**Hand-over after the visit to a university robot laboratory**

They want an air-driven milling head for a six-axis robot's wrist, with a tool changer so that the same arm can do other work. They will trim and shape plastic and aluminium parts with it. Other laboratories have asked for the same. Expect five a year, each ordered singly, at a price under 8,000 dollars.

**Spindle**
- 220 W, 20,000 rpm free at 6.2 bar, 6 mm shanks.
- The cut pushes sideways with 15 to 26 N. Knocks reach 114 N, 20 mm behind the tip.
- The cell's valve starts, stops and vents the spindle air. Nobody holds the tool.
- Cutters must be changed with the head on the arm.

**Size and mass**
- Tip no more than 380 mm from the robot's flange.
- Nothing further than 110 mm from the wrist axis, the hose and its socket apart.
- 5 kg complete.

**Changing heads**
- Up to 20 changes a day, on the robot's command, with 6 bar air. Someone stands by to take the head and plug in the spindle hose.
- The head must not drop if the air fails.
- The controller must know that the head is seated and locked.
- The tip must return within 0.1 mm.
- The laboratory will build further tool sides in its own workshop, so it wants open drawings of the whole coupling.

**Given interfaces**
- Robot flange ISO 9409-1-50-4-M6.
- Spindle hose with a Euro 7.2 coupling.
- Two 4 mm air tubes on the arm.
- 24 V inputs with M8 four-pin plugs.

The cell is indoors, with chips and oil mist.

Our shop mills, turns, saws, bends sheet, welds and prints plastics. Outside firms cast, mould, harden, grind, coat and wind springs for us, and catalogue parts come within days.

# The design

## What a knock at the cutter does

Heights run from the rim of the adapter that fits over the robot's flange. The tip is at 343 mm and the knock acts at 323.

| Place | Load in a 114 N knock |
|---|---|
| Grinder's front face, 268 mm | 114 × 0.055 = 6.3 N m |
| Changer's seat, 63.5 mm | 114 × 0.2595 = 29.6 N m, and about 3.5 from the head's weight held level: 33 N m |
| Spindle | 0.4 N m stalled |

The changer's seat is the hard place. The spindle itself asks little.

## Along the wrist, in an open cage

| Choice | Taken | Rejected |
|---|---|---|
| Spindle | Catalogue straight die grinder, 600 g | Own vane motor: rotor, bearings and valve made five times a year break the price |
| Direction | On the wrist axis | Across it: grinder, burr and air fitting span 233 mm with an elbow and 242 with a straight plug, so even when centred they reach 116, over the 110 allowed |
| Frame | Two discs and four posts | One 80 × 12 plate at the side: 735 N/mm, so 0.16 mm of sway. A closed tube is stiff, but needs windows for lever, hose and exhaust |
| Air inlet | Elbow, plug between two posts | Straight plug: with about 70 mm for socket and hose bend, the tip passes 380 |
| Coupling | Own ball lock | Bought changer: no open drawings for the laboratory |

The posts are Ø20 with 148 mm clear between the discs. As four fixed-ended beams they give 4 × 12EI/L³ = 8,000 N/mm, or 0.014 mm of sway in a knock. Their Ø100 circle leaves 50 mm between neighbours for lever, plug and hands. The discs are Ø130 × 25.

In steel, discs and posts would weigh 6.0 kg instead of 2.07 and break the 5 kg limit alone. They are aluminium.

## Holding a bought grinder without squeezing it

A clamp round the Ø40 body would press on the vane motor's housing. The grinder is held by its nose instead. It seats in the front disc with 0.04 mm of play, and a nose cap on its M35 × 1 thread draws its face against a 5 mm web.

At 20 N m the cap pulls with about 3.2 kN. The face, 18.6 mm in mean radius, stays shut to 3.2 × 18.6 / 2 = 30 N m against 6.3. Two M6 set screws take up the play. They bear 5.5 mm behind the face, ahead of the motor.

The seat is bored to the measured grinder, so the grinder is bought first.

The safety lever must stay down, since the cell switches the air. A releasable cable tie does it: 26 N at the valve stem, 11 mm from the pivot, is 4.5 N at the tie, 63 mm away.

At half its free speed the motor gives 220 / 1047 = 0.21 N m, or 35 N at the burr's 6 mm radius, against a normal 26. Stalled it gives 67 N; a harder snag stops it.

## A lock that pulls, and stays on without air

A spring-only lock would need the full 830 N that the cam takes. Opening air acts on 942 mm² and gives 565 N, so it could never open. The piston is therefore double-acting, with a light spring.

- **Locking:** 1,257 mm² × 0.6 MPa + 113 N of spring, less seal drag, is about 830 N.
- **Opening:** 565 N less 174 N of spring and the drag leaves about 360 N.
- **Clamp:** an 8° wedge at a friction of 0.1 presses the balls with 830 / 0.238 = 3.5 kN. After friction in the ball holes and on a 45° ring seat, 2.6 kN pulls the head down.
- **Seat:** the tool plate is relieved inside Ø54 and bears only on the rim. The rim stays shut to 2.6 × (28.8² + 27²) / (4 × 28.8) = 35 N m. Unrelieved, from Ø41 outward, it would open at 28 and fail.
- **Air failure:** the spring keeps the cam in. In front of the wedge lies a cylindrical land, from which no load can drive the cam back. The head may lift 0.24 mm, but it stays on.

A round and a diamond pin in hardened bushes locate the head, and a coding pin allows one position only. The cage's nose has 0.3 mm of play and only leads in.

## Pieces for five heads a year

No piece earns a mould or die. Round parts are turned and drilled, with a few pockets milled; only the switch holder is cut from a block.

| Piece | Material | Process | What it asks of the shape |
|---|---|---|---|
| Adapter flange | aluminium 6061-T6 | turned, drilled | All screw and dowel holes reached from the changer's side |
| Changer body, cover | 6061-T6 | turned, drilled, hard anodised; the body also milled and tumbled | Both sealing bores of the body in one chucking |
| Tool plate | 6061-T6 | turned, drilled, hard anodised | Pilot and ring seat in one chucking |
| Piston | 6061-T6 | turned, anodised all over | Play left for the coats, so no bare aluminium runs on aluminium |
| Cam, lock ring | 100Cr6 | turned, hardened, ground | Plain cones and cylinders |
| Ball cage | 42CrMo4 | turned, drilled, hardened, ground | 0.6 mm radii at the main inside corners |
| Lock spring | spring steel | coiled, shot-peened | 2 mm wire, ten active coils |
| Switch holder | 6061-T6 | milled, bare | Outline and rebate cut from one side |
| Base disc, front disc, four posts | 6061-T6 | turned, drilled, bare; the front disc also milled | Each disc's rim and seat in one chucking; posts of plain bar |
| Nose cap | 6061-T6 | turned, black anodised | Holes for a pin spanner |

Grinder, burr, balls, pins, bushes, O-rings, screws, fittings, switches and the door's lock are bought.

## Air, signals and the hose

Two 4 mm tubes feed the changer's M5 elbows from a two-coil 5/2 valve, which keeps its side at a stop. A magnetic switch reads the piston and gives "open" or "locked". An inductive switch looks at the tool plate and drops out when it lifts by 0.2 mm. Both leads end in M8 plugs at the arm. The cell gives spindle air only on "locked" and "seated" together.

Spindle air doesn't pass through the changer. Its hose goes to the plug between the posts.

A lock for the cell's door comes in the box, since the tied lever can't shut the air when a hand lets go. It isn't in the model yet: a bought guard lock, held shut by a spring and opened by current, with an escape handle inside and a safety relay that delays its opening. The delay starts when the spindle air is vented. It is set at the cell to one and a half times the longest of ten run-downs from full speed, with the burr in. The lock's contacts sit in the cell's stop circuit and keep the spindle air vented while the door is open.

## Building and servicing it

1. Screw the adapter to the robot. Build the changer aside: pins, piston, cage with greased balls, cam, spring and cover. Bolt it on from above.
2. Press ring and bushes into the tool plate, and screw it to the base disc with its posts.
3. Take the grinder's own cap off its nose, and fit elbow, plug and tie. Pass its chuck through the front disc, then tighten nose cap and set screws.
4. Screw the front disc to the posts, fit the burr, couple the head and teach the piston switch.
5. Fit the lock to the cell's door, time the run-downs with the door shut, and set the delay.

Spanner flats on the spindle start 2.5 mm above the front disc, so the burr is changed with the grinder in place.

## Check against the brief

| Target | Verdict |
|---|---|
| 220 W, 20,000 rpm, 6 mm shank | Met by the grinder's rating |
| 15 to 26 N cut | Met by calculation: 35 N at half the free speed |
| Air switched by the cell | Met: the tie holds the lever down |
| 114 N knock | Not shown, and to be tested: by calculation the seat holds 35 N m against 33, but that rests on a friction of 0.1; at 0.12 it holds about 30 |
| Tip within 380 mm | Met: 343 |
| Within 110 mm of the axis | Met: about 100, at the tie's tail |
| 5 kg | Met: 4.1, estimated |
| Stays on without air | Met by the land |
| Seated and locked signals | Two switches give them; their switching points are to be tested |
| Cutter change on the arm | Met: the spindle's 12 mm flats, 5.5 mm long, clear the nose cap by 0.5; the nut's are 18 mm |
| Tip returns within 0.1 mm | To be tested; pin play alone allows 0.04, and 0.012 mm of tilt across the Ø57.6 seat uses up the rest. If it fails, pins and seat must be made closer |
| 20 changes a day | To be tested for wear |
| Open coupling drawings | Open: both halves are ours to publish, but the drawings have still to be issued |
| Given interfaces | Met: four M6 on a 50 mm circle, Euro 7.2 plug, two 4 mm elbows, two M8 plugs |
| Chips and oil mist | Open: NBR rings stand the oil, but the parted coupling lies bare; a cover or air blast for it isn't in the model |
| Under 8,000 dollars | Not costed, which must be done before an offer; the bought grinder, plain posts and bare discs serve it, and the door's lock adds to it |

Trade-offs, and points still open:

- The seat has 6% in hand, so 6 bar is a real minimum. The 6% is too little: the hose's pull, the arm's acceleration and the rim cut away at the guide bushes aren't counted. The friction must be measured and the seat's rim made larger in diameter before release.
- The balls press the cam at an estimated 4.2 GPa, the static limit of bearing steel. Cam and balls are greased wear parts, and friction below 0.1 takes them over that limit, so larger balls are needed.
- The wall outside each guide bush is 1.5 mm and may yield slightly at the tightest press fit; the plate must grow beyond Ø73 there.
- The floors of the cage's screw counterbores keep square corners in the quench, where cracks can start; they must get a radius too.
- The tie defeats the grinder's hold-to-run lever and the rotor has no brake, so only the cell's vent valve and the door's delayed lock protect hands at the burr. The run-down is still to be measured, and the head isn't released for use until the lock is fitted and its delay set.
- A replacement grinder may need a new front disc or nose cap.
- A knock puts about 42 N m on the robot's flange, 36 from the 114 N and 6 from all 4.1 kg held level, to be compared with the arm's wrist rating. That comparison is missed: the laboratory has yet to name its arm and the moment that the wrist allows, and the model doesn't have it.

design.py (build123d, millimetres) builds the pieces and their assembly, and ends with product, the parts list, where each made piece names the folder of its shop programs. Its other words: bodies: what moves as one, the first standing still; joins: how the copies of a body hold; joints: a tree, each at 0 in the pose drawn; after: joints that move first; holds_by: the pair that keeps a setting, or hand, or load; flexible: thin and springy; stops: copies that meet at the end of a range; followers: pushed along until they touch; springs: their two ends; cables: drawn only; order: each copy with the way it comes from, and how far; show: about six seconds of the product at work; stands: false if it is held, hung or bolted down; mounted: what a wall, door or bench holds; comes_out: pulls right out; hosted: borne by the machine named in part_of; part_of: the larger machine; in_place: wound, tied or threaded where it sits; yearly: how many are made in a year; spec: the ratings, loads, sizes and flows of such a product; aside: pushed off its place meanwhile; drives: what moves each axis; tools: tool points with their payload; tolerances: datums, sizes and fits that matter, by piece. Part 1 of 2:

FILE: design.py
"""Pneumatic milling head for a robot wrist: a bought air die grinder in an open cage, on a ball-lock tool changer."""

from math import asin, atan2, cos, degrees, hypot, radians, sin, sqrt, tan

from build123d import *


# A turned contour is a list of corners (diameter, z) or (diameter, z, chamfer), from the lower face to the upper one.
FIT = 0.04  # play of a pilot or a running fit, off the shaft
RING_PRESS, PIN_PRESS = 0.07, 0.02  # interferences
PITCH = {1.6: 0.35, 3: 0.5, 4: 0.7, 5: 0.8, 6: 1, 8: 1.25}  # metric coarse threads
TAP_DRILL = {1.6: 1.25, 3: 2.5, 4: 3.3, 5: 4.2, 6: 5, 8: 6.8}
CLEAR = {1.6: 1.8, 3: 3.4, 4: 4.5, 5: 5.5, 6: 6.6, 8: 9}
COUNTERBORE = {4: 7.5, 5: 9.5, 6: 11, 8: 14}
BREAK = 0.3  # chamfer on the mouths of holes that a hand meets
CAP_HEAD = {1.6: (3, 1.5), 4: (7, 3), 5: (8.5, 4), 6: (10, 5), 8: (13, 6)}  # ISO 4762: head, key
FINE = 1  # pitch of the grinder's nose thread
PIPE_D, PIPE_PITCH, PIPE_CORE = 13.16, 1.337, 11.8  # G1/4, ISO 228

# Adapter flange. Its underside is ISO 9409-1-50-4-M6
ADAPTER_D, ADAPTER_H, ADAPTER_BORE = 78, 29, 31.5
ROBOT_PILOT, ROBOT_PILOT_H, ROBOT_R, ROBOT_ANGLE, ROBOT_DOWEL, ROBOT_SEAT = 63, 6, 25, 45, 6, 16
ADAPTER_TAP = 10
ADAPTER_OUT = [(ADAPTER_D, 0, 0.5), (ADAPTER_D, ADAPTER_H, 1)]
ADAPTER_IN = [(ROBOT_PILOT, 0, 0.5), (ROBOT_PILOT, ROBOT_PILOT_H), (ADAPTER_BORE, ROBOT_PILOT_H, 0.5), (ADAPTER_BORE, ADAPTER_H, 0.5)]

# Changer, robot side
CHANGER_D, COVER_H, BODY_H, GAP = 80, 4, 24, 6.5
GUIDE_D, GUIDE_R, GUIDE_DEPTH = 4, 31.5, 8
# A round pin and, opposite it, a diamond pin locate the head in hardened bushes; the coding pin lets it on one way round only
GUIDE_ANGLE, CODING_ANGLE = -114, -24
GUIDE_L, GUIDE_TAPER, DIAMOND_LAND, CODING_L = 22, 2.5, 1.2, 20
BOLT_R, BOLT_ANGLE, BOLT_SINK = 33.5, GUIDE_ANGLE + 45, 5.5
PORT_D, PORT_TAP, PORT_SPOT, PORT_SINK = 2.5, 6, 10, 0.5
UNLOCK_ANGLE, UNLOCK_Z, LOCK_ANGLE, LOCK_Z = -45, 17.5, 45, 11  # the two air ports
SLANT_D, SLANT_Z, SLANT_SLOPE, SLANT_L = 2, 2.6, 30, 17  # from the lock port down under the piston
POCKET_ANGLE, POCKET_Z, POCKET_L, POCKET_W, POCKET_FLOOR = -135, 11.5, 24, 10, 34
# The piston switch lies along the pocket's lower side, in the rebate of a bare holder. It reads the angle of the magnet's field
# (3.5 mT, turning 5 degrees a mm), and so the piston's place
SWITCH_L, SWITCH_W, SWITCH_H, SWITCH_DROP = 17, 3, 3, 3.1
HOLDER_T, HOLDER_WEB, HOLDER_PLAY, SWITCH_SCREW, SWITCH_TAP = 3.5, 1.2, 0.2, 1.6, 4.5  # one screw through the switch's end holds both
SWITCH_END, SWITCH_EAR, HOLDER_STEP = (SWITCH_L - SWITCH_W) / 2, SWITCH_H - SWITCH_SCREW, (SWITCH_W + HOLDER_PLAY) / 2 - SWITCH_DROP
# The seat switch looks up at the tool plate; it is set to drop out when the plate lifts by 0.2
SENSOR_D, SENSOR_L, SENSOR_GAP, SENSOR_R, SENSOR_ANGLE = 4, 15, 0.6, 33, 145
SENSOR_SLOT_W, SENSOR_SLOT_H, SENSOR_SCREW_Z, SENSOR_SCREW_L = 6, 15, 19.5, 4
BORE_D, BORE_H, STEM_D, COLLAR_D, COLLAR_H, SPIGOT_H, STROKE = 40, 21, 20, 30, 4, 2, 6.5
ROD_GROOVE, COVER_GROOVE = (22.3, 23.5, 25.5), (22, 2, 1.15)  # root, from, to; radius, width, depth: for O-rings 20 x 1.5 and 43 x 1.5
CLOCK_D, CLOCK_ANGLE, CLOCK_DEPTH = 4, 90, 6  # dowel between body and adapter
COVER_SCREW_R, COVER_TAP, COVER_SINK = 26, 7, 6.9
CAGE_SCREW_R, CAGE_TAP, CAGE_SINK = 23.5, 9, 4.2
# The spring keeps the cam in without air: 113 N locked, 174 N open, 540 to 830 MPa in its shot-peened wire
LOCK_SPRING = dict(wire=2, outer=14, active_coils=10, free_length=48, fitted_length=36, shot_peened=True)
SPRING_ROOM, SPRING_SINK, SPRING_WEB = LOCK_SPRING["outer"] + 1, 8, 2.5  # its seat reaches down into the cover's pilot
COVER_OUT = [(ADAPTER_BORE - FIT, -SPRING_SINK - SPRING_WEB, 1), (ADAPTER_BORE - FIT, 0), (CHANGER_D, 0, 0.3), (CHANGER_D, COVER_H, 0.3),
             (BORE_D - FIT, COVER_H), (BORE_D - FIT, COVER_H + SPIGOT_H, 0.5)]
COVER_IN = [(SPRING_ROOM, -SPRING_SINK), (SPRING_ROOM, COVER_H + SPIGOT_H, 0.5)]
BODY_OUT = [(CHANGER_D, 0, 0.3), (CHANGER_D, BODY_H, 0.5), (COLLAR_D - FIT, BODY_H), (COLLAR_D - FIT, BODY_H + COLLAR_H, 0.5)]
BODY_IN = [(BORE_D, 0, 0.8), (BORE_D, BORE_H), (STEM_D, BORE_H, 0.5), (STEM_D, BODY_H + COLLAR_H, 0.3)]

# Piston, cam, balls and lock ring
# Air at 6 bar and the spring drive the cam with 830 N. At a friction of 0.1 the balls clamp the head with 2.6 kN, at 4.2 GPa on the cam,
# and the narrow seat stays shut to 35 N m; the peak cut and the head's weight ask 33
PISTON_H, HUB_D, PISTON_L, CAM_PILOT, CAM_TAP, TAKE_UP = 6, 26, 26.5, 10, 8, 3
HUB_H = BORE_H - SPIGOT_H - STROKE - TAKE_UP
PISTON_GROOVE = (36.6, 2, 4.6)  # root, from, to: for an O-ring 36 x 2
PISTON_ROOM = LOCK_SPRING["fitted_length"] - SPRING_SINK - COVER_H - SPIGOT_H - STROKE
PISTON_OUT = [(BORE_D - 0.1, 0, 0.8), (BORE_D - 0.1, PISTON_H, 0.3), (HUB_D - 0.1, PISTON_H), (HUB_D - 0.1, HUB_H, 0.3),
              (STEM_D - 0.1, HUB_H), (STEM_D - 0.1, PISTON_L, 0.8), (CAM_PILOT - FIT, PISTON_L), (CAM_PILOT - FIT, PISTON_L + 2, 0.3)]
PISTON_IN = [(SPRING_ROOM, 0, 0.5), (SPRING_ROOM, PISTON_ROOM)]
BALL_D, BALLS, BALL_HOLE, BALL_MOUTH, BALL_ROOM, BALL_H = 9, 8, 9.1, 8.8, 0.6, 16
# The wedge takes up -0.24 to +0.42 of scatter and wear. Before it lies a cylindrical land, from which no load can drive the cam back
CAM_D, CAM_LAND, CAM_NOSE, CAM_H, CAM_TOUCH, CAM_LAND_TO, CAM_SEAT, CAM_WEDGE = 24, 23.6, 19.8, 13, 5, 7.7, 7.5, 8
BALL_R = CAM_D / 2 + BALL_D / 2 / cos(radians(CAM_WEDGE))
BALL_BACK = BALL_R - (CAM_NOSE + BALL_D) / 2
RAMP_RISE = (CAM_LAND - CAM_NOSE) / 2
BALL_LIP = BALL_R + BALL_ROOM + sqrt(BALL_D ** 2 - BALL_MOUTH ** 2) / 2
CAM_FOOT = CAM_D + 2 * (TAKE_UP + 1) * tan(radians(CAM_WEDGE))
CAM_OUT = [(CAM_FOOT, 0, 0.5), (CAM_FOOT, CAM_TOUCH - TAKE_UP - 1), (CAM_LAND, CAM_TOUCH + (CAM_D - CAM_LAND) / 2 / tan(radians(CAM_WEDGE))),
           (CAM_LAND, CAM_LAND_TO), (CAM_NOSE, CAM_LAND_TO + RAMP_RISE), (CAM_NOSE, CAM_H, 0.5)]
CAM_IN = [(CAM_PILOT + 0.05, 0, 0.3), (CAM_PILOT + 0.05, 2.5, 0.5), (CLEAR[5], 2.5), (CLEAR[5], CAM_SEAT), (COUNTERBORE[5] + 0.5, CAM_SEAT, 0.5), (COUNTERBORE[5] + 0.5, CAM_H)]
CAGE_D, NOSE_D, NOSE_PLAY, CAGE_H, CAGE_BORE = 58, 38.2, 0.3, 23.5, 26  # the nose only leads the head in; the pins locate it
CAGE_ROOT = 0.6  # inside corners, rounded for the quench: the balls bear on the cage with the whole clamp, so it is hardened to 50 HRC
CAGE_OUT = [(CAGE_D, 0, 0.3), (CAGE_D, GAP, 0.2), (NOSE_D - NOSE_PLAY, GAP), (NOSE_D - NOSE_PLAY, CAGE_H, 1.5)]
CAGE_IN = [(COLLAR_D, 0, 0.5), (COLLAR_D, COLLAR_H + 0.2), (CAGE_BORE, COLLAR_H + 0.2, 0.3), (CAGE_BORE, CAGE_H, 0.3)]
RING_D, RING_H, RING_SEAT, RING_ROOM = 50, 7, 3, 44
RING_CONE = BALL_H - GAP - RING_SEAT - BALL_R - BALL_D / sqrt(2)  # where the 45 degree seat under the balls meets the axis
RING_OUT = [(RING_D + RING_PRESS, 0, 0.8), (RING_D + RING_PRESS, RING_H, 0.3)]
RING_IN = [(NOSE_D, 0, 0.8), (NOSE_D, RING_CONE + NOSE_D / 2), (RING_ROOM, RING_CONE + RING_ROOM / 2), (RING_ROOM, RING_H)]

# Changer, tool side
PLATE_D, PLATE_H, PLATE_PILOT, PLATE_PILOT_H = 73, 16.5, 55, 3
PLATE_BORE, PLATE_RELIEF, PLATE_RELIEF_H = 41, 54, 0.3  # relieved, the plate seats on the rim of the cage's flange alone
LINER_D, LINER_L, LINER_SINK, CODING_ROOM = 7, 8, 0.3, 7  # guide bushes DIN 179
MOUNT_R, MOUNT_SEAT, MOUNT_TAP = 31.5, 17, 10
MOUNT_DOWEL, MOUNT_DOWEL_ANGLE, MOUNT_DOWEL_DEPTH = 5, 30, 6
PLATE_OUT = [(PLATE_D, 0, 0.5), (PLATE_D, PLATE_H, 0.5), (PLATE_PILOT - FIT, PLATE_H), (PLATE_PILOT - FIT, PLATE_H + PLATE_PILOT_H, 0.5)]
PLATE_IN = [(PLATE_RELIEF, 0), (PLATE_RELIEF, PLATE_RELIEF_H), (PLATE_BORE, PLATE_RELIEF_H, 0.8), (PLATE_BORE, RING_SEAT), (RING_D, RING_SEAT),
            (RING_D, PLATE_H + PLATE_PILOT_H, 0.8)]

# Cage
DISC_D, DISC_H, CLEAR_H, POST_D, POST_R, POST_ANGLE = 130, 25, 148, 20, 50, 45
SOCKET_D, SOCKET_EDGE = 20.2, 0.6
SOCKET_H, POST_TAP, POST_SINK = 2, 20, 9
POST_L = CLEAR_H + 2 * SOCKET_H
HOUSING_D = 40  # the grinder is bought first: its seat is bored to the measured body plus FIT, and the nose cap is threaded to suit
SEAT_H, WEB_H, NUT_THREAD, CAP_D = 15, 5, 35, 46  # the grinder's seat in the front disc
RECESS_D, RECESS_H = 62, 3
BAY_X, BAY_W, BAY_CORNER = 44, 34, 6  # the recess runs out toward the lever, so that the catch swings free at any throttle
SET_ANGLES, SET_Z, SET_L, SET_REACH = (90, 180), 9.5, 12, 28
DISC_OUT = [(DISC_D, 0, 0.5), (DISC_D, DISC_H, 0.7)]
BASE_IN = [(PLATE_PILOT, 0, 0.5), (PLATE_PILOT, PLATE_PILOT_H + 1.5)]
FRONT_IN = [(RECESS_D, 0), (RECESS_D, RECESS_H), (HOUSING_D + FIT, RECESS_H, 0.5), (HOUSING_D + FIT, SEAT_H), (NUT_THREAD + 0.5, SEAT_H),
            (NUT_THREAD + 0.5, SEAT_H + WEB_H), (CAP_D + 1, SEAT_H + WEB_H), (CAP_D + 1, DISC_H, 0.5)]
POST_OUT = [(POST_D, 0, 0.5), (POST_D, POST_L, 0.5)]

# The nose cap takes the place of the grinder's own cap, and draws the housing against the front disc's web
CAP_H, SPANNER_D, SPANNER_DEPTH, CAP_PIN_R = 7, 3, 4, 20.2
CAP_OUT = [(CAP_D, 0, 0.3), (CAP_D, CAP_H, 0.7)]
CAP_IN = [(NUT_THREAD, 0), (NUT_THREAD, CAP_H)]

# Die grinder, bought whole: its outside is drawn, and its motor, bearings, valve and springs are not
# Housing, z from its rear face; the lever lies toward +x
HOUSING_L, HUMP_R, HUMP_X, GUARD_H, LUG_D, HUMP_H, HUMP_RUN, GUARD_D, REAR_EDGE = 119, 13, 15, 10, 50.8, 24, 3, 57, 1
FLAT_Y, FLAT_W, FLAT_H, FLAT_ARCH = 17.5, 26, 12.5, 17.5
LUG_X, LUG_Y, EAR_X, EAR_FROM, EAR_TO, CORNER_R = 24.45, 8.6, 13.5, 14.5, 33.5, 2
LABEL_Y, LABEL_W, LABEL_FROM, LABEL_TO = 18, 15, 40, 82
FLUTE_BALL, FLUTE_DEPTH, FLUTE_STEP, FLUTE_FROM, FLUTE_TO, FLUTE_LAND = 3, 0.6, 13, 20, 107, 4.5
FLUTE_R = HOUSING_D / 2 + FLUTE_BALL / 2 - FLUTE_DEPTH
FLUTES = [(side * FLUTE_STEP * k, a, b) for side in (-1, 1) for k, a, b in (  # angle from y toward +x, from, to
    (0.5, FLUTE_FROM, LABEL_FROM - FLUTE_LAND), (0.5, LABEL_TO + FLUTE_LAND, FLUTE_TO),
    (1.5, FLUTE_FROM, LABEL_FROM - FLUTE_LAND), (1.5, LABEL_TO + FLUTE_LAND, FLUTE_TO),
    (2.5, FLUTE_FROM, FLUTE_TO), (3.5, FLUTE_FROM if side < 0 else EAR_TO + FLUTE_LAND, FLUTE_TO))]
PIVOT_X, PIVOT_Z, PIVOT_D = 19, 21, 2.5
HOUSING_OUT = [(GUARD_D, 0), (GUARD_D, GUARD_H), (LUG_D, GUARD_H), (LUG_D, HUMP_H), (HOUSING_D, HUMP_H + HUMP_RUN), (HOUSING_D, HOUSING_L, 0.5)]

# Threaded nose and spindle, with a collet chuck for a 6 mm shank
SHANK_D, CHUCK_D, CHUCK_FROM, CHUCK_FLATS, CHUCK_RELIEF = 6, 14, 106, (12, 25.5, 31), (12.6, 31, 32)
JOURNAL_L, NOSE_ROOM, NOSE_FLOOR, NOSE_END, NOSE_PIN_R = 20, 24, CHUCK_FROM + 4, HOUSING_L + WEB_H + CAP_H, 14.4
COLLET_D, COLLET_FLOOR, COLLET_FACE, COLLET_GRIP, SLIT_W = 8, 17, 46, 17, 0.6
NUT_D, NUT_H, NUT_FROM, NUT_FLATS, NUT_TURN = 20, 16.5, 32, (18, 0, 14), -15
NOSE_OUT = [(NUT_THREAD, HOUSING_L), (NUT_THREAD, NOSE_END, 0.7)]
NOSE_IN = [(CHUCK_D + FIT, CHUCK_FROM - JOURNAL_L), (CHUCK_D + FIT, NOSE_FLOOR), (NOSE_ROOM, NOSE_FLOOR), (NOSE_ROOM, NOSE_END, 0.3)]
CHUCK_OUT = [(CHUCK_D, -JOURNAL_L), (CHUCK_D, NUT_FROM)]
NUT_OUT = [(NUT_D, 0, 0.5), (NUT_D, NUT_H, 1)]
COLLET_IN = [(SHANK_D, COLLET_FLOOR), (SHANK_D, COLLET_FACE, 0.3), (COLLET_D, COLLET_FACE), (COLLET_D, NUT_FROM + NUT_H, 0.3)]
BURR_L, BURR_TIP = 70, 343
BURR_CUTS = [(12, 90, 0.15, 38), (9, -150, 0.18, 34)]  # flutes, twist, depth as a share of the radius, width in degrees
BURR_FACE = 0.1  # share of a flute's width that its steep cutting face takes; it leads as the spindle turns, clockwise from behind
BURR_HEAD = [(10.8, 0), (12, 3.5), (11.4, 8), (9.6, 13), (7, 18), (4.2, 22.5), (1.4, 26)]  # diameter, height
BURR_SHANK = [(SHANK_D, 0, 0.5), (SHANK_D, 40), (8.6, 42.5), (9, BURR_L - BURR_HEAD[-1][1])]

# The throttle's stem, drawn pressed, and opposite it the speed regulator in its plug; their z points toward the lever
VALVE_Z, LEVER_X, VALVE_LIFT, STEM_BORE, STEM_FROM, BUSH_D, BUSH_FACE = 32, 7, 2.8, 6, 5, 10, 19.3
PLUG_SPOT, PLUG_FACE, PLUG_HEAD, PLUG_BORE, PLUG_L, PLUG_PIN_R, PLUG_PIN_D, DRIVER_SLOT = 18, -16.5, 1.5, 7, 9, 5, 1.5, (1, 1.5)
PLUG_X = PLUG_FACE - PLUG_HEAD
STEM_OUT = [(STEM_BORE - FIT, STEM_FROM), (STEM_BORE - FIT, PIVOT_X + LEVER_X - 1), (1.5, PIVOT_X + LEVER_X)]
PLUG_OUT = [(PLUG_SPOT - 1, PLUG_X, 0.3), (PLUG_SPOT - 1, PLUG_FACE)]
REGULATOR_OUT = [(PLUG_BORE - FIT, 0, 0.3), (PLUG_BORE - FIT, PLUG_L)]

# Lever and safety catch, each from its pivot
SHEET, BEND_R, LEVER_W, LEVER_TAIL, LEVER_L, LEVER_SWING = 1.2, 1.2, 20, 5, 76.5, 15
EAR_EDGE, EAR_END, EAR_SLOPE, FLANGE_EDGE, TIP_FROM, TIP_EDGE, EAR_ROUND, NOTCH_W = -3.3, 8, 4, 2.6, 47, 1.1, 2, 11.6
CATCH_X, CATCH_Z, CATCH_PIN, CATCH_PIN_L, CATCH_SWING = 3.6, 73.5, 2, 28, 75
CATCH_W, CATCH_LEG, CATCH_LEG_W, CATCH_HUB, WING = 29, 21.2, NOTCH_W - 0.6, 2.55, (-8.4, 2.4, -3, 9)  # wing: x from, to, z from, to
WING_WAIST = 1.6
LEVER_SIDE = [(EAR_EDGE, -LEVER_TAIL), (EAR_EDGE, EAR_END), (FLANGE_EDGE, EAR_END + EAR_SLOPE),
              (FLANGE_EDGE, TIP_FROM), (TIP_EDGE, TIP_FROM + EAR_SLOPE), (TIP_EDGE, LEVER_L)]
NOTCH_FROM = CATCH_Z - (WING[1] - (LEVER_X - CATCH_X) * cos(radians(CATCH_SWING))) / sin(radians(CATCH_SWING))  # the notch's end stops the catch

# Air inlet and rear exhaust
HUB_RING_D, HUB_RING_H, OUTLET_R, OUTLET_D, OUTLET_DEPTH, OUTLET_COUNT = 24.5, 4, 12.2, 3, 1.5, 12
INLET_HEX, INLET_HEX_H, INLET_COLLAR, INLET_COLLAR_H = 17, 8.5, 20, 1
DEFLECTOR_SEAM, PIPE_TAP, PIPE_DRILL = (30.4, 0, 0.5, 31), 9, 12.5
INLET_FACE = -HUB_RING_H - INLET_HEX_H
INLET_OUT = [(18.4, INLET_FACE, 1), (18.4, -HUB_RING_H - INLET_COLLAR_H), (INLET_COLLAR, -HUB_RING_H - INLET_COLLAR_H), (INLET_COLLAR, -HUB_RING_H),
             (HUB_RING_D, -HUB_RING_H, 0.5), (HUB_RING_D, 0)]
ELBOW_Z, ELBOW_UP, ELBOW_OUT, PIPE_IN, TAPE_L = 118.5, 25, 25.5, 7, 5.5
TIE_Z, TIE_W, TIE_T, TIE_TAIL = 233, 9, 1.6, 96.5
PUSH_IN_OUT, PUSH_IN_LEG, PUSH_IN_DIP, TUBE_D, LEAD_D = 10, 15, 30, 4, 2.5
LEAD_PLUG_D, LEAD_ENDS = 9.6, [(-2, -46, 0), (-31, -35, -45)]  # x, y and heading of the plugs for the arm's harness

# Heights above the robot's flange
COVER_Z = ADAPTER_H
BODY_Z = COVER_Z + COVER_H
CAGE_Z = BODY_Z + BODY_H
PISTON_Z = BODY_Z + SPIGOT_H + STROKE
PLATE_Z = CAGE_Z + GAP
BASE_Z = PLATE_Z + PLATE_H
FRONT_Z = BASE_Z + DISC_H + CLEAR_H
HOUSING_Z = FRONT_Z + SEAT_H - HOUSING_L
CHUCK_Z = HOUSING_Z + CHUCK_FROM

DOWN = (Align.CENTER, Align.CENTER, Align.MAX)
UP = (Align.CENTER, Align.CENTER, Align.MIN)


def corners(contour, bore=False):
    """A contour's points (diameter, z), with its chamfers worked out."""
    points = []
    for k, (d, z, *edge) in enumerate(contour):
        if not edge:
            points.append((d, z))
            continue
        for n in (k - 1, k + 1):
            if 0 <= n < len(contour):
                share = edge[0] / hypot((contour[n][0] - d) / 2, contour[n][1] - z)
                points.append((d + (contour[n][0] - d) * share, z + (contour[n][1] - z) * share))
            else:
                points.append((d + edge[0] * (2 if bore else -2), z))
    return points


def half_section(contour, bore=False):
    points = [(d / 2, z) for d, z in corners(contour, bore)]
    with BuildSketch(Plane.XZ) as section:
        Polygon((0, points[0][1]), *points, (0, points[-1][1]), align=None)
    return section.sketch


def bore_section(contour):
    return half_section(contour, bore=True)


def groove_section(d1, z1, z2, d2=100):
    with BuildSketch(Plane.XZ) as section:
        with Locations(((d1 + d2) / 4, (z1 + z2) / 2)):
            Rectangle(abs(d2 - d1) / 2, z2 - z1)
    return section.sketch


def polar(r, angle):
    return r * cos(radians(angle)), r * sin(radians(angle))


def circle_of(r, start=0, count=4):
    return [polar(r, start + k * 360 / count) for k in range(count)]


def on_top(points, z):
    return [Pos(x, y, z) for x, y in points]


def from_below(points, z):
    return [Pos(x, y, z) * Rot(180, 0, 0) for x, y in points]


def radial(r, angle, z):
    """A place on a round face: its z points outward and its x along the rim."""
    return Rot(0, 0, angle + 90) * Pos(0, -r, z) * Rot(90, 0, 0)


def hole(d, depth, point=False):
    Cylinder(d / 2, depth, align=DOWN, mode=Mode.SUBTRACT)
    if point:
        with Locations((0, 0, -depth)):
            Cone(0, d / 2, d / 2 / tan(radians(70)), align=DOWN, mode=Mode.SUBTRACT)


def drilled_depth(size, depth):
    return depth + 3 * PITCH[size]


def pilot_drill(d):
    return round(d - 0.2, 1)


def tapped_hole(size, depth):
    hole(size, depth)
    hole(TAP_DRILL[size], drilled_depth(size, depth), point=True)


def dowel_hole(d, depth):
    hole(d, depth)
    hole(pilot_drill(d), depth + 1, point=True)


def mouth(d, edge=BREAK):
    Cone(d / 2 - edge, d / 2 + edge, 2 * edge, align=DOWN, mode=Mode.SUBTRACT)


def screw_hole(size, sink, through, broken=False):
    hole(COUNTERBORE[size], sink)
    hole(CLEAR[size], through)
    if broken:
        mouth(COUNTERBORE[size])


def spanner_flats(across, z1, z2):
    with Locations(*[(0, side * (across / 2 + 5), z1) for side in (-1, 1)]):
        Box(40, 10, z2 - z1, align=UP, mode=Mode.SUBTRACT)


def hex_socket(key, depth, z):
    with BuildSketch(Plane.XY.offset(z)) as socket:
        RegularPolygon(key / 2, 6, major_radius=False)
    extrude(socket.sketch, amount=-depth, mode=Mode.SUBTRACT)


# Tool changer

def make_adapter_flange():
    with BuildPart() as flange:
        revolve(half_section(ADAPTER_OUT), Axis.Z)
        revolve(bore_section(ADAPTER_IN), Axis.Z, mode=Mode.SUBTRACT)
        with Locations(*on_top(circle_of(ROBOT_R, ROBOT_ANGLE), ADAPTER_H)):
            screw_hole(6, ADAPTER_H - ROBOT_SEAT, ADAPTER_H - ROBOT_PILOT_H)
        with Locations((ROBOT_R, 0, ADAPTER_H)):
            hole(ROBOT_DOWEL - PIN_PRESS, ADAPTER_H - ROBOT_PILOT_H)
        with Locations(*on_top(circle_of(BOLT_R, BOLT_ANGLE), ADAPTER_H)):
            tapped_hole(5, ADAPTER_TAP)
        with Locations((*polar(BOLT_R, CLOCK_ANGLE), ADAPTER_H)):
            dowel_hole(CLOCK_D - PIN_PRESS, CLOCK_DEPTH)
    return flange.part


def make_changer_cover():
    with BuildPart() as cover:
        revolve(half_section(COVER_OUT), Axis.Z)
        revolve(bore_section(COVER_IN), Axis.Z, mode=Mode.SUBTRACT)
        with Locations(*from_below(circle_of(BOLT_R, BOLT_ANGLE), 0)):
            hole(CLEAR[5], COVER_H)
        with Locations(*from_below([polar(BOLT_R, CLOCK_ANGLE)], 0)):
            hole(CLOCK_D + 0.3, COVER_H)
        with Locations(*from_below(circle_of(COVER_SCREW_R, GUIDE_ANGLE), 0)):
            hole(CLEAR[3], COVER_H)
            Cone(0, COVER_SINK / 2, COVER_SINK / 2, align=DOWN, mode=Mode.SUBTRACT)
        r, width, depth = COVER_GROOVE
        revolve(groove_section(2 * r - width, COVER_H - depth, COVER_H, 2 * r + width), Axis.Z, mode=Mode.SUBTRACT)
    return cover.part


def slant_mouth():
    """The lock air's duct is drilled at a slope through the cylinder's open end."""
    return radial(BORE_D / 2, LOCK_ANGLE, SLANT_Z) * Rot(180 - SLANT_SLOPE, 0, 0) * Pos(0, 0, 2)


def make_changer_body():
    with BuildPart() as body:
        revolve(half_section(BODY_OUT), Axis.Z)
        revolve(bore_section(BODY_IN), Axis.Z, mode=Mode.SUBTRACT)
        revolve(groove_section(*ROD_GROOVE, STEM_D - 1), Axis.Z, mode=Mode.SUBTRACT)
        with Locations(*on_top(circle_of(BOLT_R, BOLT_ANGLE), BODY_H)):
            screw_hole(5, BOLT_SINK, BODY_H, broken=True)
        with Locations(*on_top([*circle_of(GUIDE_R, GUIDE_ANGLE, 2), polar(GUIDE_R, CODING_ANGLE)], BODY_H)):
            dowel_hole(GUIDE_D - PIN_PRESS, GUIDE_DEPTH)
        with Locations(*on_top(circle_of(CAGE_SCREW_R, BOLT_ANGLE), BODY_H)):
            tapped_hole(4, CAGE_TAP)
        with Locations(*from_below(circle_of(COVER_SCREW_R, GUIDE_ANGLE), 0)):
            tapped_hole(3, COVER_TAP)
        with Locations(*from_below([polar(BOLT_R, CLOCK_ANGLE)], 0)):
            dowel_hole(CLOCK_D + 0.05, CLOCK_DEPTH + 1)
        unlock, lock = radial(CHANGER_D / 2, UNLOCK_ANGLE, UNLOCK_Z), radial(CHANGER_D / 2, LOCK_ANGLE, LOCK_Z)
        with Locations(unlock, lock):  # M5 air ports, spot-faced for the fittings' seals
            hole(PORT_SPOT, PORT_SINK)
            tapped_hole(5, PORT_TAP)
        with Locations(unlock):
            hole(PORT_D, (CHANGER_D - BORE_D) / 2 + 1)
        with Locations(slant_mouth()):
            hole(SLANT_D, SLANT_L)
        pocket = radial(POCKET_FLOOR, POCKET_ANGLE, POCKET_Z)
        with BuildSketch(pocket):  # for the piston switch
            SlotOverall(POCKET_L, POCKET_W)
        extrude(amount=10, mode=Mode.SUBTRACT)
        with Locations(pocket * Pos(SWITCH_END, -SWITCH_DROP)):
            tapped_hole(SWITCH_SCREW, SWITCH_TAP)
        with BuildSketch():  # the seat switch goes in from below, and its lead leaves by this slot
            SlotCenterPoint(polar(CHANGER_D / 2, SENSOR_ANGLE), polar(SENSOR_R, SENSOR_ANGLE), SENSOR_SLOT_W)
        extrude(amount=SENSOR_SLOT_H, mode=Mode.SUBTRACT)
        with Locations((*polar(SENSOR_R, SENSOR_ANGLE), BODY_H)):
            hole(SENSOR_D + 0.1, BODY_H)
        with Locations(radial(CHANGER_D / 2, SENSOR_ANGLE, SENSOR_SCREW_Z)):
            hole(3, CHANGER_D / 2 - SENSOR_R)
    return body.part


def make_switch_holder():
    with BuildPart() as holder:
        with BuildSketch():
            SlotOverall(POCKET_L - HOLDER_PLAY, POCKET_W - HOLDER_PLAY)
        extrude(amount=HOLDER_T)
        chamfer(holder.edges().group_by(Axis.Z)[0], BREAK)
        with Locations((0, HOLDER_STEP, HOLDER_WEB)):  # the rebate keeps the switch square to the piston's travel
            Box(POCKET_L, POCKET_W, HOLDER_T, align=(Align.CENTER, Align.MAX, Align.MIN), mode=Mode.SUBTRACT)
        with Locations((SWITCH_END, -SWITCH_DROP, HOLDER_WEB)):
            hole(CLEAR[SWITCH_SCREW], HOLDER_WEB)
    return holder.part


def make_piston():
    with BuildPart() as piston:
        revolve(half_section(PISTON_OUT), Axis.Z)
        revolve(bore_section(PISTON_IN), Axis.Z, mode=Mode.SUBTRACT)
        revolve(groove_section(*PISTON_GROOVE), Axis.Z, mode=Mode.SUBTRACT)
        with Locations((0, 0, PISTON_L + 2)):  # blind, to keep the lock air in
            tapped_hole(5, CAM_TAP)
    return piston.part


def make_cam():
    with BuildPart() as cam:
        revolve(half_section(CAM_OUT), Axis.Z)
        revolve(bore_section(CAM_IN), Axis.Z, mode=Mode.SUBTRACT)
    return cam.part


def make_ball_cage():
    with BuildPart() as ball_way:  # the ball goes in from the bore; the narrower mouth keeps it when the head is off
        revolve(half_section([(BALL_HOLE, CAGE_BORE / 2 - 1), (BALL_HOLE, BALL_LIP), (BALL_MOUTH, BALL_LIP), (BALL_MOUTH, NOSE_D / 2)]), Axis.Z)
    with BuildPart() as cage:
        revolve(half_section(CAGE_OUT), Axis.Z)
        fillet(cage.edges().filter_by(GeomType.CIRCLE).filter_by_position(Axis.Z, GAP, GAP).sort_by(SortBy.RADIUS)[0], CAGE_ROOT)
        revolve(bore_section(CAGE_IN), Axis.Z, mode=Mode.SUBTRACT)
        fillet(cage.edges().filter_by_position(Axis.Z, CAGE_IN[1][1], CAGE_IN[1][1]).sort_by(SortBy.RADIUS)[-1], CAGE_ROOT)
        with Locations(*on_top(circle_of(CAGE_SCREW_R, BOLT_ANGLE), GAP)):
            screw_hole(4, CAGE_SINK, GAP)
        with Locations(*[radial(0, k * 360 / BALLS, BALL_H) for k in range(BALLS)]):
            add(ball_way.solids(), mode=Mode.SUBTRACT)
    return cage.part


def make_lock_ring():
    with BuildPart() as ring:
        revolve(half_section(RING_OUT), Axis.Z)
        revolve(bore_section(RING_IN), Axis.Z, mode=Mode.SUBTRACT)
    return ring.part


def make_tool_plate():
    with BuildPart() as plate:
        revolve(half_section(PLATE_OUT), Axis.Z)
        revolve(bore_section(PLATE_IN), Axis.Z, mode=Mode.SUBTRACT)
        with Locations(*on_top(circle_of(MOUNT_R), PLATE_H)):
            tapped_hole(5, MOUNT_TAP)
        with Locations((*polar(MOUNT_R, MOUNT_DOWEL_ANGLE), PLATE_H)):
            dowel_hole(MOUNT_DOWEL + 0.05, MOUNT_DOWEL_DEPTH + 1)
        with Locations(*from_below(circle_of(GUIDE_R, GUIDE_ANGLE, 2), 0)):
            dowel_hole(LINER_D - PIN_PRESS, LINER_SINK + LINER_L)
            Cone(0, LINER_D / 2 + LINER_SINK, LINER_D / 2 + LINER_SINK, align=DOWN, mode=Mode.SUBTRACT)
        with Locations(*from_below([polar(GUIDE_R, CODING_ANGLE)], 0)):
            hole(CLEAR[GUIDE_D], CODING_ROOM, point=True)
            Cone(0, CLEAR[GUIDE_D] / 2 + 0.5, CLEAR[GUIDE_D] / 2 + 0.5, align=DOWN, mode=Mode.SUBTRACT)
    return plate.part


def make_tube(outer, inner, height):
    with BuildPart() as tube:
        with BuildSketch():
            Circle(outer / 2)
            Circle(inner / 2, mode=Mode.SUBTRACT)
        extrude(amount=height)
    return tube.part


def make_lock_spring():
    return make_tube(LOCK_SPRING["outer"], LOCK_SPRING["outer"] - 2 * LOCK_SPRING["wire"], LOCK_SPRING["fitted_length"])


# Cage

def post_socket():
    hole(SOCKET_D, SOCKET_H)
    Cone(SOCKET_D / 2, SOCKET_D / 2 + SOCKET_EDGE, SOCKET_EDGE, align=DOWN, mode=Mode.SUBTRACT)


def make_base_disc():
    with BuildPart() as disc:
        revolve(half_section(DISC_OUT), Axis.Z)
        revolve(bore_section(BASE_IN), Axis.Z, mode=Mode.SUBTRACT)
        with Locations(*on_top(circle_of(POST_R, POST_ANGLE), DISC_H)):
            post_socket()
        with Locations(*from_below(circle_of(POST_R, POST_ANGLE), 0)):
            screw_hole(8, POST_SINK, DISC_H, broken=True)
        with Locations(*on_top(circle_of(MOUNT_R), DISC_H)):
            screw_hole(5, DISC_H - MOUNT_SEAT, DISC_H, broken=True)
        with Locations(*from_below([polar(MOUNT_R, MOUNT_DOWEL_ANGLE)], 0)):
            dowel_hole(MOUNT_DOWEL - PIN_PRESS, MOUNT_DOWEL_DEPTH)
    return disc.part


def make_front_disc():
    with BuildPart() as disc:
        revolve(half_section(DISC_OUT), Axis.Z)
        revolve(bore_section(FRONT_IN), Axis.Z, mode=Mode.SUBTRACT)
        with BuildSketch():
            RectangleRounded(BAY_X, BAY_W, BAY_CORNER, align=(Align.MIN, Align.CENTER))
        extrude(amount=RECESS_H, mode=Mode.SUBTRACT)
        with Locations(*from_below(circle_of(POST_R, POST_ANGLE), 0)):
            post_socket()
        with Locations(*on_top(circle_of(POST_R, POST_ANGLE), DISC_H)):
            screw_hole(8, POST_SINK, DISC_H, broken=True)
        with Locations(*[radial(DISC_D / 2, angle, SET_Z) for angle in SET_ANGLES]):
            hole(CLEAR[6], SET_REACH, point=True)
            hole(6, (DISC_D - HOUSING_D) / 2 + 1)
            mouth(CLEAR[6])
    return disc.part


def make_post():
    with BuildPart() as post:
        revolve(half_section(POST_OUT), Axis.Z)
        with Locations(Pos(0, 0, POST_L), Rot(180, 0, 0)):
            tapped_hole(8, POST_TAP)
    return post.part


def make_nose_cap():
    with BuildPart() as cap:
        revolve(half_section(CAP_OUT), Axis.Z)
        revolve(bore_section(CAP_IN), Axis.Z, mode=Mode.SUBTRACT)
        with Locations(*on_top(circle_of(CAP_PIN_R), CAP_H)):
            hole(SPANNER_D, SPANNER_DEPTH, point=True)
    return cap.part


# Bought die grinder

def hump_outline():
    """The housing's tail: its round, drawn out toward the lever as a guard and a lug for the pivot."""
    angle = 90 - degrees(asin((HOUSING_D / 2 - HUMP_R) / HUMP_X))
    (x1, y1), (x2, y2) = polar(HOUSING_D / 2, angle), polar(HUMP_R, angle)
    with BuildSketch() as outline:
        with BuildLine():
            ThreePointArc((x1, y1), (-HOUSING_D / 2, 0), (x1, -y1))
            Line((x1, -y1), (HUMP_X + x2, -y2))
            ThreePointArc((HUMP_X + x2, -y2), (HUMP_X + HUMP_R, 0), (HUMP_X + x2, y2))
            Line((HUMP_X + x2, y2), (x1, y1))
        make_face()
    return outline.sketch


def make_housing():
    with BuildPart() as flutes:
        for angle, z1, z2 in FLUTES:
            with Locations((*polar(FLUTE_R, angle - 90), z1 - FLUTE_BALL / 2)):
                Cylinder(FLUTE_BALL / 2, z2 - z1 + FLUTE_BALL, rotation=(0, 0, angle - 90), align=UP)
        fillet(flutes.edges().filter_by(GeomType.CIRCLE), FLUTE_BALL / 2 - 0.01)
    with BuildPart() as inlet:  # hexagon, collar and exhaust deflector
        with BuildSketch(Plane.XY.offset(INLET_FACE)):
            RegularPolygon(INLET_HEX / 2, 6, major_radius=False, rotation=90)
        extrude(amount=INLET_HEX_H - INLET_COLLAR_H)
        revolve(half_section(INLET_OUT[:2]), Axis.Z, mode=Mode.INTERSECT)
        revolve(half_section(INLET_OUT[2:]), Axis.Z)
    with BuildPart() as plug:
        revolve(half_section(PLUG_OUT), Axis.Z)
    with BuildPart() as housing:
        extrude(hump_outline(), amount=HUMP_H + HUMP_RUN)
        chamfer(housing.edges().group_by(Axis.Z)[0], REAR_EDGE)
        revolve(half_section(HOUSING_OUT[:-1]), Axis.Z, mode=Mode.INTERSECT)
        revolve(half_section(HOUSING_OUT[-2:]), Axis.Z)
        for side in (1, -1):
            with BuildSketch(Plane.XZ.offset(side * FLAT_Y)):  # vice flats
                with BuildLine():
                    Polyline((-FLAT_W / 2, FLAT_H), (-FLAT_W / 2, -1), (FLAT_W / 2, -1), (FLAT_W / 2, FLAT_H))
                    ThreePointArc((FLAT_W / 2, FLAT_H), (0, FLAT_ARCH), (-FLAT_W / 2, FLAT_H))
                make_face()
            with BuildSketch(Plane.XZ.offset(side * LABEL_Y)):  # type plate panel
                with Locations((0, (LABEL_FROM + LABEL_TO) / 2)):
                    RectangleRounded(LABEL_W, LABEL_TO - LABEL_FROM, CORNER_R)
            with BuildSketch(Plane.XZ.offset(side * LUG_Y)):  # room for the lever's ears
                with Locations((EAR_X + 10, (EAR_FROM + EAR_TO) / 2)):
                    RectangleRounded(20, EAR_TO - EAR_FROM, CORNER_R)
            extrude(amount=side * 12, mode=Mode.SUBTRACT)
        with Locations((LUG_X + 5, 0, GUARD_H)):  # the flat on which the lever's tail stops
            Box(10, HOUSING_D, HUMP_H, align=UP, mode=Mode.SUBTRACT)
        add([flutes.part, flutes.part.mirror(Plane.XZ)], mode=Mode.SUBTRACT)
        with Locations(Pos(PIVOT_X, 0, PIVOT_Z) * Rot(90, 0, 0)):  # the lever's pin
            Cylinder(PIVOT_D / 2, LEVER_W)
        revolve(half_section(NOSE_OUT), Axis.Z)
        revolve(bore_section(NOSE_IN), Axis.Z, mode=Mode.SUBTRACT)
        with Locations(*on_top(circle_of(NOSE_PIN_R, count=2), NOSE_END)):
            hole(SPANNER_D, SPANNER_DEPTH, point=True)
        with Locations(radial(HOUSING_D / 2, 180, VALVE_Z)):  # the regulator's plug lies in this spot face
            hole(PLUG_SPOT, HOUSING_D / 2 + PLUG_FACE)
        with Locations(radial(HOUSING_D / 2, 0, VALVE_Z)):  # the stem's guide
            hole(BUSH_D, HOUSING_D / 2 - BUSH_FACE)
            hole(STEM_BORE, HOUSING_D / 2 - STEM_FROM)
        with Locations(radial(0, 0, VALVE_Z)):
            add(plug.part)
        with Locations(radial(-PLUG_X, 180, VALVE_Z)):
            hole(PLUG_BORE, PLUG_L)
            with Locations(*circle_of(PLUG_PIN_R, count=2)):
                hole(PLUG_PIN_D, PLUG_HEAD, point=True)
        add(inlet.part)
        revolve(groove_section(*DEFLECTOR_SEAM), Axis.Z, mode=Mode.SUBTRACT)
        with Locations(*from_below(circle_of(OUTLET_R, count=OUTLET_COUNT), -HUB_RING_H)):
            hole(OUTLET_D, HUB_RING_H + OUTLET_DEPTH)
        with Locations(*from_below([(0, 0)], INLET_FACE)):  # G1/4 inlet
            hole(PIPE_D, PIPE_TAP)
            hole(PIPE_CORE, PIPE_DRILL)
    return housing.part


def make_rotor():
    """The spindle, with its collet and nut."""
    with BuildPart() as nut:
        revolve(half_section(NUT_OUT), Axis.Z)
        spanner_flats(*NUT_FLATS)
    with BuildPart() as rotor:
        revolve(half_section(CHUCK_OUT), Axis.Z)
        revolve(groove_section(*CHUCK_RELIEF), Axis.Z, mode=Mode.SUBTRACT)
        spanner_flats(*CHUCK_FLATS)
        with Locations(Pos(0, 0, NUT_FROM) * Rot(0, 0, NUT_TURN)):
            add(nut.part)
        revolve(bore_section(COLLET_IN), Axis.Z, mode=Mode.SUBTRACT)
        with Locations((0, 0, COLLET_FACE)):
            for angle in (0, 90):
                Box(COLLET_D - 0.2, SLIT_W, COLLET_GRIP, rotation=(0, 0, angle), align=DOWN, mode=Mode.SUBTRACT)
    return rotor.part


def make_valve_stem():
    with BuildPart() as stem:
        revolve(half_section(STEM_OUT), Axis.Z)
    return stem.part


def make_regulator():
    with BuildPart() as regulator:
        revolve(half_section(REGULATOR_OUT), Axis.Z)
        Box(DRIVER_SLOT[0], PLUG_BORE, DRIVER_SLOT[1], align=UP, mode=Mode.SUBTRACT)
    return regulator.part


def make_lever():
    with BuildPart() as lever:
        with BuildSketch(Plane.XY.offset(-LEVER_TAIL)):  # channel section
            with Locations((LEVER_X + SHEET, 0)):
                RectangleRounded(30, LEVER_W, BEND_R + SHEET, align=(Align.MAX, Align.CENTER))
            with Locations((LEVER_X, 0)):
                RectangleRounded(30, LEVER_W - 2 * SHEET, BEND_R, align=(Align.MAX, Align.CENTER), mode=Mode.SUBTRACT)
        extrude(amount=LEVER_TAIL + LEVER_L)
        with BuildSketch(Plane.XZ) as side:  # flanges, deeper at both pins
            Polygon(*LEVER_SIDE, (2 * LEVER_X, LEVER_L), (2 * LEVER_X, -LEVER_TAIL), align=None)
            fillet([v for v in side.vertices() if v.X < LEVER_X], EAR_ROUND)
        extrude(amount=LEVER_W, both=True, mode=Mode.INTERSECT)
        with Locations((LEVER_X, 0, NOTCH_FROM)):
            Box(10, NOTCH_W, 10, align=UP, mode=Mode.SUBTRACT)
        with Locations(Pos(0, -LEVER_W / 2, 0) * Rot(90, 0, 0)):
            hole(PIVOT_D + 0.1, LEVER_W)
        with Locations(Pos(CATCH_X, 0, CATCH_Z) * Rot(90, 0, 0)):  # the catch's pin
            Cylinder(CATCH_PIN / 2, CATCH_PIN_L)
    return lever.part


def make_safety_catch():
    """Folded, it lies on the housing; let up, its leg props the lever so that the valve can't be opened."""
    x1, x2, z1, z2 = WING
    with BuildPart() as catch:
        with BuildSketch(Plane.XZ):  # thumb wings and the bar between them
            with Locations((x1, z1)):
                RectangleRounded(x2 - x1, z2 - z1, 2.3, align=Align.MIN)
            with Locations((x1, (z1 + z2) / 2)):
                Circle(WING_WAIST, mode=Mode.SUBTRACT)
        extrude(amount=CATCH_W / 2, both=True)
        with Locations((0, 0, z2 - 3)):
            Box(30, LEVER_W + 0.8, 30, align=DOWN, mode=Mode.SUBTRACT)
        with BuildSketch(Plane.XZ):  # hub and leg
            Circle(CATCH_HUB)
            Polygon((-CATCH_HUB + 0.1, z2 - 2), (-CATCH_HUB + 0.1, -CATCH_LEG), (1, -CATCH_LEG), (1, 0), (x2, 0), (x2, z2 - 2.5), align=None)
        extrude(amount=CATCH_LEG_W / 2, both=True)
        with Locations((-PIVOT_X - CATCH_X, 0, 0)):
            Cylinder(HOUSING_D / 2 + 0.02, 60, mode=Mode.SUBTRACT)
        with Locations(Pos(0, -CATCH_W / 2, 0) * Rot(90, 0, 0)):
            hole(CATCH_PIN + 0.25, CATCH_W)
    return catch.part


# Other bought parts

def make_cap_screw(size, length):
    head, key = CAP_HEAD[size]
    with BuildPart() as screw:
        revolve(half_section([(size, -length, size / 10), (size, 0), (head, 0), (head, size, size / 10)]), Axis.Z)
        hex_socket(key, 0.55 * size, size)
    return screw.part


def make_cover_screw():
    with BuildPart() as screw:
        revolve(half_section([(3, -10, 0.3), (3, -1.86), (6.72, 0)]), Axis.Z)
        hex_socket(2, 1.3, 0)
    return screw.part


def make_set_screw(size, length):
    with BuildPart() as screw:
        revolve(half_section([(size, -length, size / 10), (size, 0)]), Axis.Z)
        hex_socket(size / 2, 0.38 * length, 0)
    return screw.part


def make_pin(d, length):
    with BuildPart() as pin:
        revolve(half_section([(d, 0, d / 10), (d, length, d / 10)]), Axis.Z)
    return pin.part


def make_guide_pin(diamond=False):
    """The diamond pin is relieved along x, the line to the round pin."""
    head = GUIDE_D - FIT
    with BuildPart() as pin:
        revolve(half_section([(GUIDE_D, 0, 0.4), (GUIDE_D, GUIDE_DEPTH), (head, GUIDE_DEPTH + 0.5), (head, GUIDE_L - GUIDE_TAPER), (head / 2, GUIDE_L)]), Axis.Z)
        if diamond:
            with BuildSketch(Plane.XY.offset(GUIDE_DEPTH + GAP - 1)):
                Circle(GUIDE_D)
                flank = [(DIAMOND_LAND / 2, -GUIDE_D / 2), (0.4 * GUIDE_D, 0), (DIAMOND_LAND / 2, GUIDE_D / 2)]
                Polygon(*flank, *[(-x, -y) for x, y in flank], align=None, mode=Mode.SUBTRACT)
            extrude(amount=GUIDE_L, mode=Mode.SUBTRACT)
    return pin.part


def make_guide_bush():
    with BuildPart() as bush:
        revolve(half_section([(LINER_D, 0), (LINER_D, LINER_L, 0.4)]), Axis.Z)
        revolve(bore_section([(GUIDE_D, 0, 0.6), (GUIDE_D, LINER_L)]), Axis.Z, mode=Mode.SUBTRACT)
    return bush.part


def make_o_ring(bore, cord):
    with BuildPart() as ring:
        Torus((bore + cord) / 2, cord / 2)
    return ring.part


def make_ball():
    with BuildPart() as ball:
        Sphere(BALL_D / 2)
    return ball.part


def make_burr():
    """Pointed tree, double cut: right-hand cutting flutes, crossed by left-hand chip breakers."""
    neck, length = BURR_SHANK[-1][1], BURR_HEAD[-1][1]
    with BuildPart() as burr:
        with BuildSketch(Plane.XZ):
            with BuildLine():
                flank = Spline(*[(d / 2, neck + z) for d, z in BURR_HEAD])
                Polyline(flank @ 1, (0, neck + length), (0, neck), flank @ 0)
            make_face()
        revolve(axis=Axis.Z)
        for count, twist, depth, width in BURR_CUTS:
            sections = []
            for d, z in [(BURR_HEAD[0][0] - 0.4, -0.5), *BURR_HEAD[1:-1], (BURR_HEAD[-1][0] + 0.8, length - 1)]:
                turn = twist * z / length
                with BuildSketch(Plane.XY.offset(neck + z)) as gullet:
                    Polygon(polar(d / 2 * (1 - depth), turn), polar(d / 2 * 1.12, turn - width * BURR_FACE),
                            polar(d / 2 * 1.12, turn + width * (1 - BURR_FACE)), align=None)
                sections.append(gullet.sketch)
            flute = loft(sections, mode=Mode.PRIVATE)
            with PolarLocations(0, count):
                add(flute, mode=Mode.SUBTRACT)
        revolve(half_section(BURR_SHANK), Axis.Z)
    return burr.part


def make_elbow():
    """G1/4 male upward, G1/4 female toward -x."""
    with BuildPart() as elbow:
        with BuildSketch(Plane.XZ) as side:
            Rectangle(13, 13)
            fillet(side.vertices().group_by(Axis.X)[-1].sort_by(Axis.Y)[0], 6)
        extrude(amount=6.4, both=True)
        chamfer(elbow.faces().filter_by(Plane.XZ).edges(), 1)
        revolve(half_section([(12.4, 1), (12.4, 9), (PIPE_D, 10), (PIPE_D, ELBOW_UP, 0.8)]), Axis.Z)
        with Locations(Rot(0, -90, 0)):
            add(revolve(half_section([(12.4, 1), (12.4, 12), (17, 12, 1), (17, ELBOW_OUT, 0.8)]), Axis.Z, mode=Mode.PRIVATE))
        with Locations(Pos(0, 0, ELBOW_UP), radial(ELBOW_OUT, 180, 0)):
            hole(8, ELBOW_UP + 2)
        with Locations(radial(ELBOW_OUT, 180, 0)):
            hole(PIPE_D, 10)
    return elbow.part

def make_air_plug():
    """Euro 7.2 coupling plug with a G1/4 stud."""
    start = PIPE_IN + TAPE_L
    with BuildPart() as plug:
        with BuildSketch(Plane.XY.offset(start)):
            RegularPolygon(8, 6, major_radius=False, rotation=90)
        extrude(amount=7)
        revolve(half_section([(17.6, start, 0.8), (17.6, start + 7, 0.8)]), Axis.Z, mode=Mode.INTERSECT)
        revolve(half_section([(PIPE_D, 0, 0.8), (PIPE_D, start + 1), (12, start + 1), (12, 28), (9.4, 29.5), (9.4, 32), (12, 33.5), (12, 35.5), (9.6, 37), (9.6, 43, 0.6)]), Axis.Z)
        Cylinder(7.2 / 2, 43, align=UP, mode=Mode.SUBTRACT)
    return plug.part


def tie_loop(grow):
    """The line that a taut band takes round the housing and the lever."""
    r, top = HOUSING_D / 2 + grow, PIVOT_X + LEVER_X + SHEET
    cx, cy, small = top - BEND_R - SHEET, LEVER_W / 2 - BEND_R - SHEET, BEND_R + SHEET + grow
    angle = degrees(atan2(cy, cx)) + 90 - degrees(asin((r - small) / hypot(cx, cy)))
    (x1, y1), (x2, y2), (x3, y3) = polar(r, angle), polar(small, angle), polar(small, angle / 2)
    with BuildSketch() as loop:
        with BuildLine():
            ThreePointArc((x1, y1), (-r, 0), (x1, -y1))
            Line((cx + small, cy), (cx + small, -cy))
            for side in (1, -1):
                Line((x1, side * y1), (cx + x2, side * (cy + y2)))
                ThreePointArc((cx + x2, side * (cy + y2)), (cx + x3, side * (cy + y3)), (cx + small, side * cy))
        make_face()
    return loop.sketch


def make_cable_tie():
    """A heavy low-profile tie; its tail leaves the head along the band and stands out toward +x."""
    r = HOUSING_D / 2 + TIE_T
    with BuildPart() as skirt:  # the head runs out into the band
        with BuildSketch(Plane.XZ):
            Polygon((-6, -6.8), (1, -6.8), (6, -4), (6, 4), (1, 6.8), (-6, 6.8), align=None)
        extrude(amount=r + 1)
        Cylinder(r + 0.6, 20, mode=Mode.INTERSECT)
    with BuildPart() as tie:
        extrude(tie_loop(TIE_T), amount=TIE_W / 2, both=True)
        add(skirt.part)
        for start, sweep, thick, width in ((-152, 50, 3.4, 14), (-162, 74, TIE_T, TIE_W - 0.4), (-150, 17, 4.8, 8), (-121, 17, 4.8, 8)):  # head, strap, two pawls
            with BuildSketch(Plane.XZ.rotated((0, 0, start))):
                with Locations((r - 1, 0)):
                    RectangleRounded(thick + 1, width, 0.6, align=(Align.MIN, Align.CENTER))
            revolve(axis=Axis.Z, revolution_arc=sweep)
        with BuildSketch(Plane.XZ.offset(r - 0.1).rotated((0, 1.7, 0))) as tail:
            half = [(-1, 4.2), (67, 4), (68, 3.5), (79, 3.5), (TIE_TAIL, 2.6)]
            Polygon(*[(x, -z) for x, z in half], *half[::-1], align=None)
            fillet(tail.vertices().group_by(Axis.X)[-1], 2.4)
        extrude(amount=TIE_T)
        extrude(tie_loop(0.01), amount=TIE_W, both=True, mode=Mode.SUBTRACT)
    return tie.part


def make_push_in_stud():
    with BuildPart() as stud:
        with BuildSketch():
            RegularPolygon(4, 6, major_radius=False)
        extrude(amount=5)
        revolve(half_section([(9, 0, 0.5), (9, 5, 0.5)]), Axis.Z, mode=Mode.INTERSECT)
        revolve(half_section([(5, -4, 0.4), (5, 7.5, 0.4)]), Axis.Z)
        Cylinder(PORT_D / 2, 16, mode=Mode.SUBTRACT)
    return stud.part


def make_push_in_elbow():
    """The swivel body; the tube enters from -x."""
    with BuildPart() as elbow:
        revolve(half_section([(7.4, 5), (7.4, PUSH_IN_OUT + 4, 1.5)]), Axis.Z)
        with Locations(radial(0, 180, PUSH_IN_OUT)):
            add(revolve(half_section([(7, 0), (7, 4), (8.8, 5.5), (8.8, PUSH_IN_LEG - 2.5), (6.4, PUSH_IN_LEG - 2.5), (6.4, PUSH_IN_LEG - 1.2),
                                      (9.4, PUSH_IN_LEG - 1.2), (9.4, PUSH_IN_LEG, 0.3)]), Axis.Z, mode=Mode.PRIVATE))
        with Locations(radial(PUSH_IN_LEG, 180, PUSH_IN_OUT)):
            hole(TUBE_D, 9)
            hole(3, PUSH_IN_LEG + 1.5)
        revolve(bore_section([(5, 5), (5, 7.5), (PORT_D, 7.5), (PORT_D, PUSH_IN_OUT)]), Axis.Z, mode=Mode.SUBTRACT)
    return elbow.part


def make_switch():
    with BuildPart() as switch:
        with BuildSketch():
            SlotOverall(SWITCH_L, SWITCH_W)
        extrude(amount=SWITCH_H)
        fillet(switch.edges().group_by(Axis.Z)[-1], 0.4)
        with Locations((SWITCH_END, 0, SWITCH_H)):  # the ear for its screw
            hole(SWITCH_W + 0.4, SWITCH_H - SWITCH_EAR)
            hole(CLEAR[SWITCH_SCREW], SWITCH_H)
    return switch.part


def make_lead_plug():
    """M8 four-pin plug; its lead enters at z = 0."""
    with BuildPart() as plug:
        revolve(half_section([(4.5, 0), (6.5, 9), (8.6, 11), (8.6, 21), (LEAD_PLUG_D, 21, 0.4), (LEAD_PLUG_D, 27, 0.4), (8, 27), (8, 33, 0.5)]), Axis.Z)
        with Locations((0, 0, 33)):
            hole(5.6, 6)
        with Locations(*on_top([polar(1.7, angle) for angle in (-15, 55, 125, 195)], 27)):
            Cylinder(0.5, 5, align=UP)
    return plug.part


def way(place):
    """A point of a cable that runs along a place's z."""
    return ["frame", list(place.position), list(place.z_axis.direction)]


BALL_ANGLES = [k * 360 / BALLS for k in range(BALLS)]
VALVE_AT = radial(0, 0, HOUSING_Z + VALVE_Z)
LEVER_AT = Pos(PIVOT_X, 0, HOUSING_Z + PIVOT_Z)
CATCH_AT = LEVER_AT * Pos(CATCH_X, 0, CATCH_Z)
PORTS = [(UNLOCK_ANGLE, UNLOCK_Z, PUSH_IN_DIP), (LOCK_ANGLE, LOCK_Z, 180 - PUSH_IN_DIP)]
PUSH_IN_AT = [radial(CHANGER_D / 2 - PORT_SINK, angle, BODY_Z + z) * Rot(0, 0, dip) for angle, z, dip in PORTS]
HOLDER_AT = radial(POCKET_FLOOR, POCKET_ANGLE, BODY_Z + POCKET_Z)
SWITCH_AT = HOLDER_AT * Pos(0, -SWITCH_DROP, HOLDER_WEB)
SENSOR_AT = Pos(*polar(SENSOR_R, SENSOR_ANGLE), PLATE_Z - SENSOR_GAP - SENSOR_L)
PLUGS_AT = [Pos(x, y, 0) * radial(0, heading, LEAD_PLUG_D / 2) for x, y, heading in LEAD_ENDS]
TIE_SLIP = TIE_Z - TIE_W / 2 - HOUSING_Z - GUARD_H  # slid back to the guard, the tie lets the lever go
TIE_RISE = CATCH_AT.position.Z + WING[2] - TIE_Z - TIE_W / 2

if __name__ == "__main__":
    post, ball, set_screw, cover_screw = make_post(), make_ball(), make_set_screw(6, SET_L), make_cover_screw()
    robot_screw, body_screw, cage_screw, mount_screw = make_cap_screw(6, 16), make_cap_screw(5, 30), make_cap_screw(4, 10), make_cap_screw(5, 25)
    post_screw, guide_bush, tape = make_cap_screw(8, 30), make_guide_bush(), make_tube(PIPE_D + 0.4, PIPE_D, TAPE_L)
    stud, elbow, lead_plug, posts = make_push_in_stud(), make_push_in_elbow(), make_lead_plug(), circle_of(POST_R, POST_ANGLE)
    assembly = Compound(children=[
        make_adapter_flange(),  # Adapter flange-1
        *[at * robot_screw for at in on_top(circle_of(ROBOT_R, ROBOT_ANGLE), ROBOT_SEAT)],  # Robot screw
        Pos(ROBOT_R, 0, 0) * make_pin(ROBOT_DOWEL, 2 * ROBOT_PILOT_H),  # Robot dowel-1
        Pos(*polar(BOLT_R, CLOCK_ANGLE), ADAPTER_H - CLOCK_DEPTH) * make_pin(CLOCK_D, 16),  # Changer dowel-1
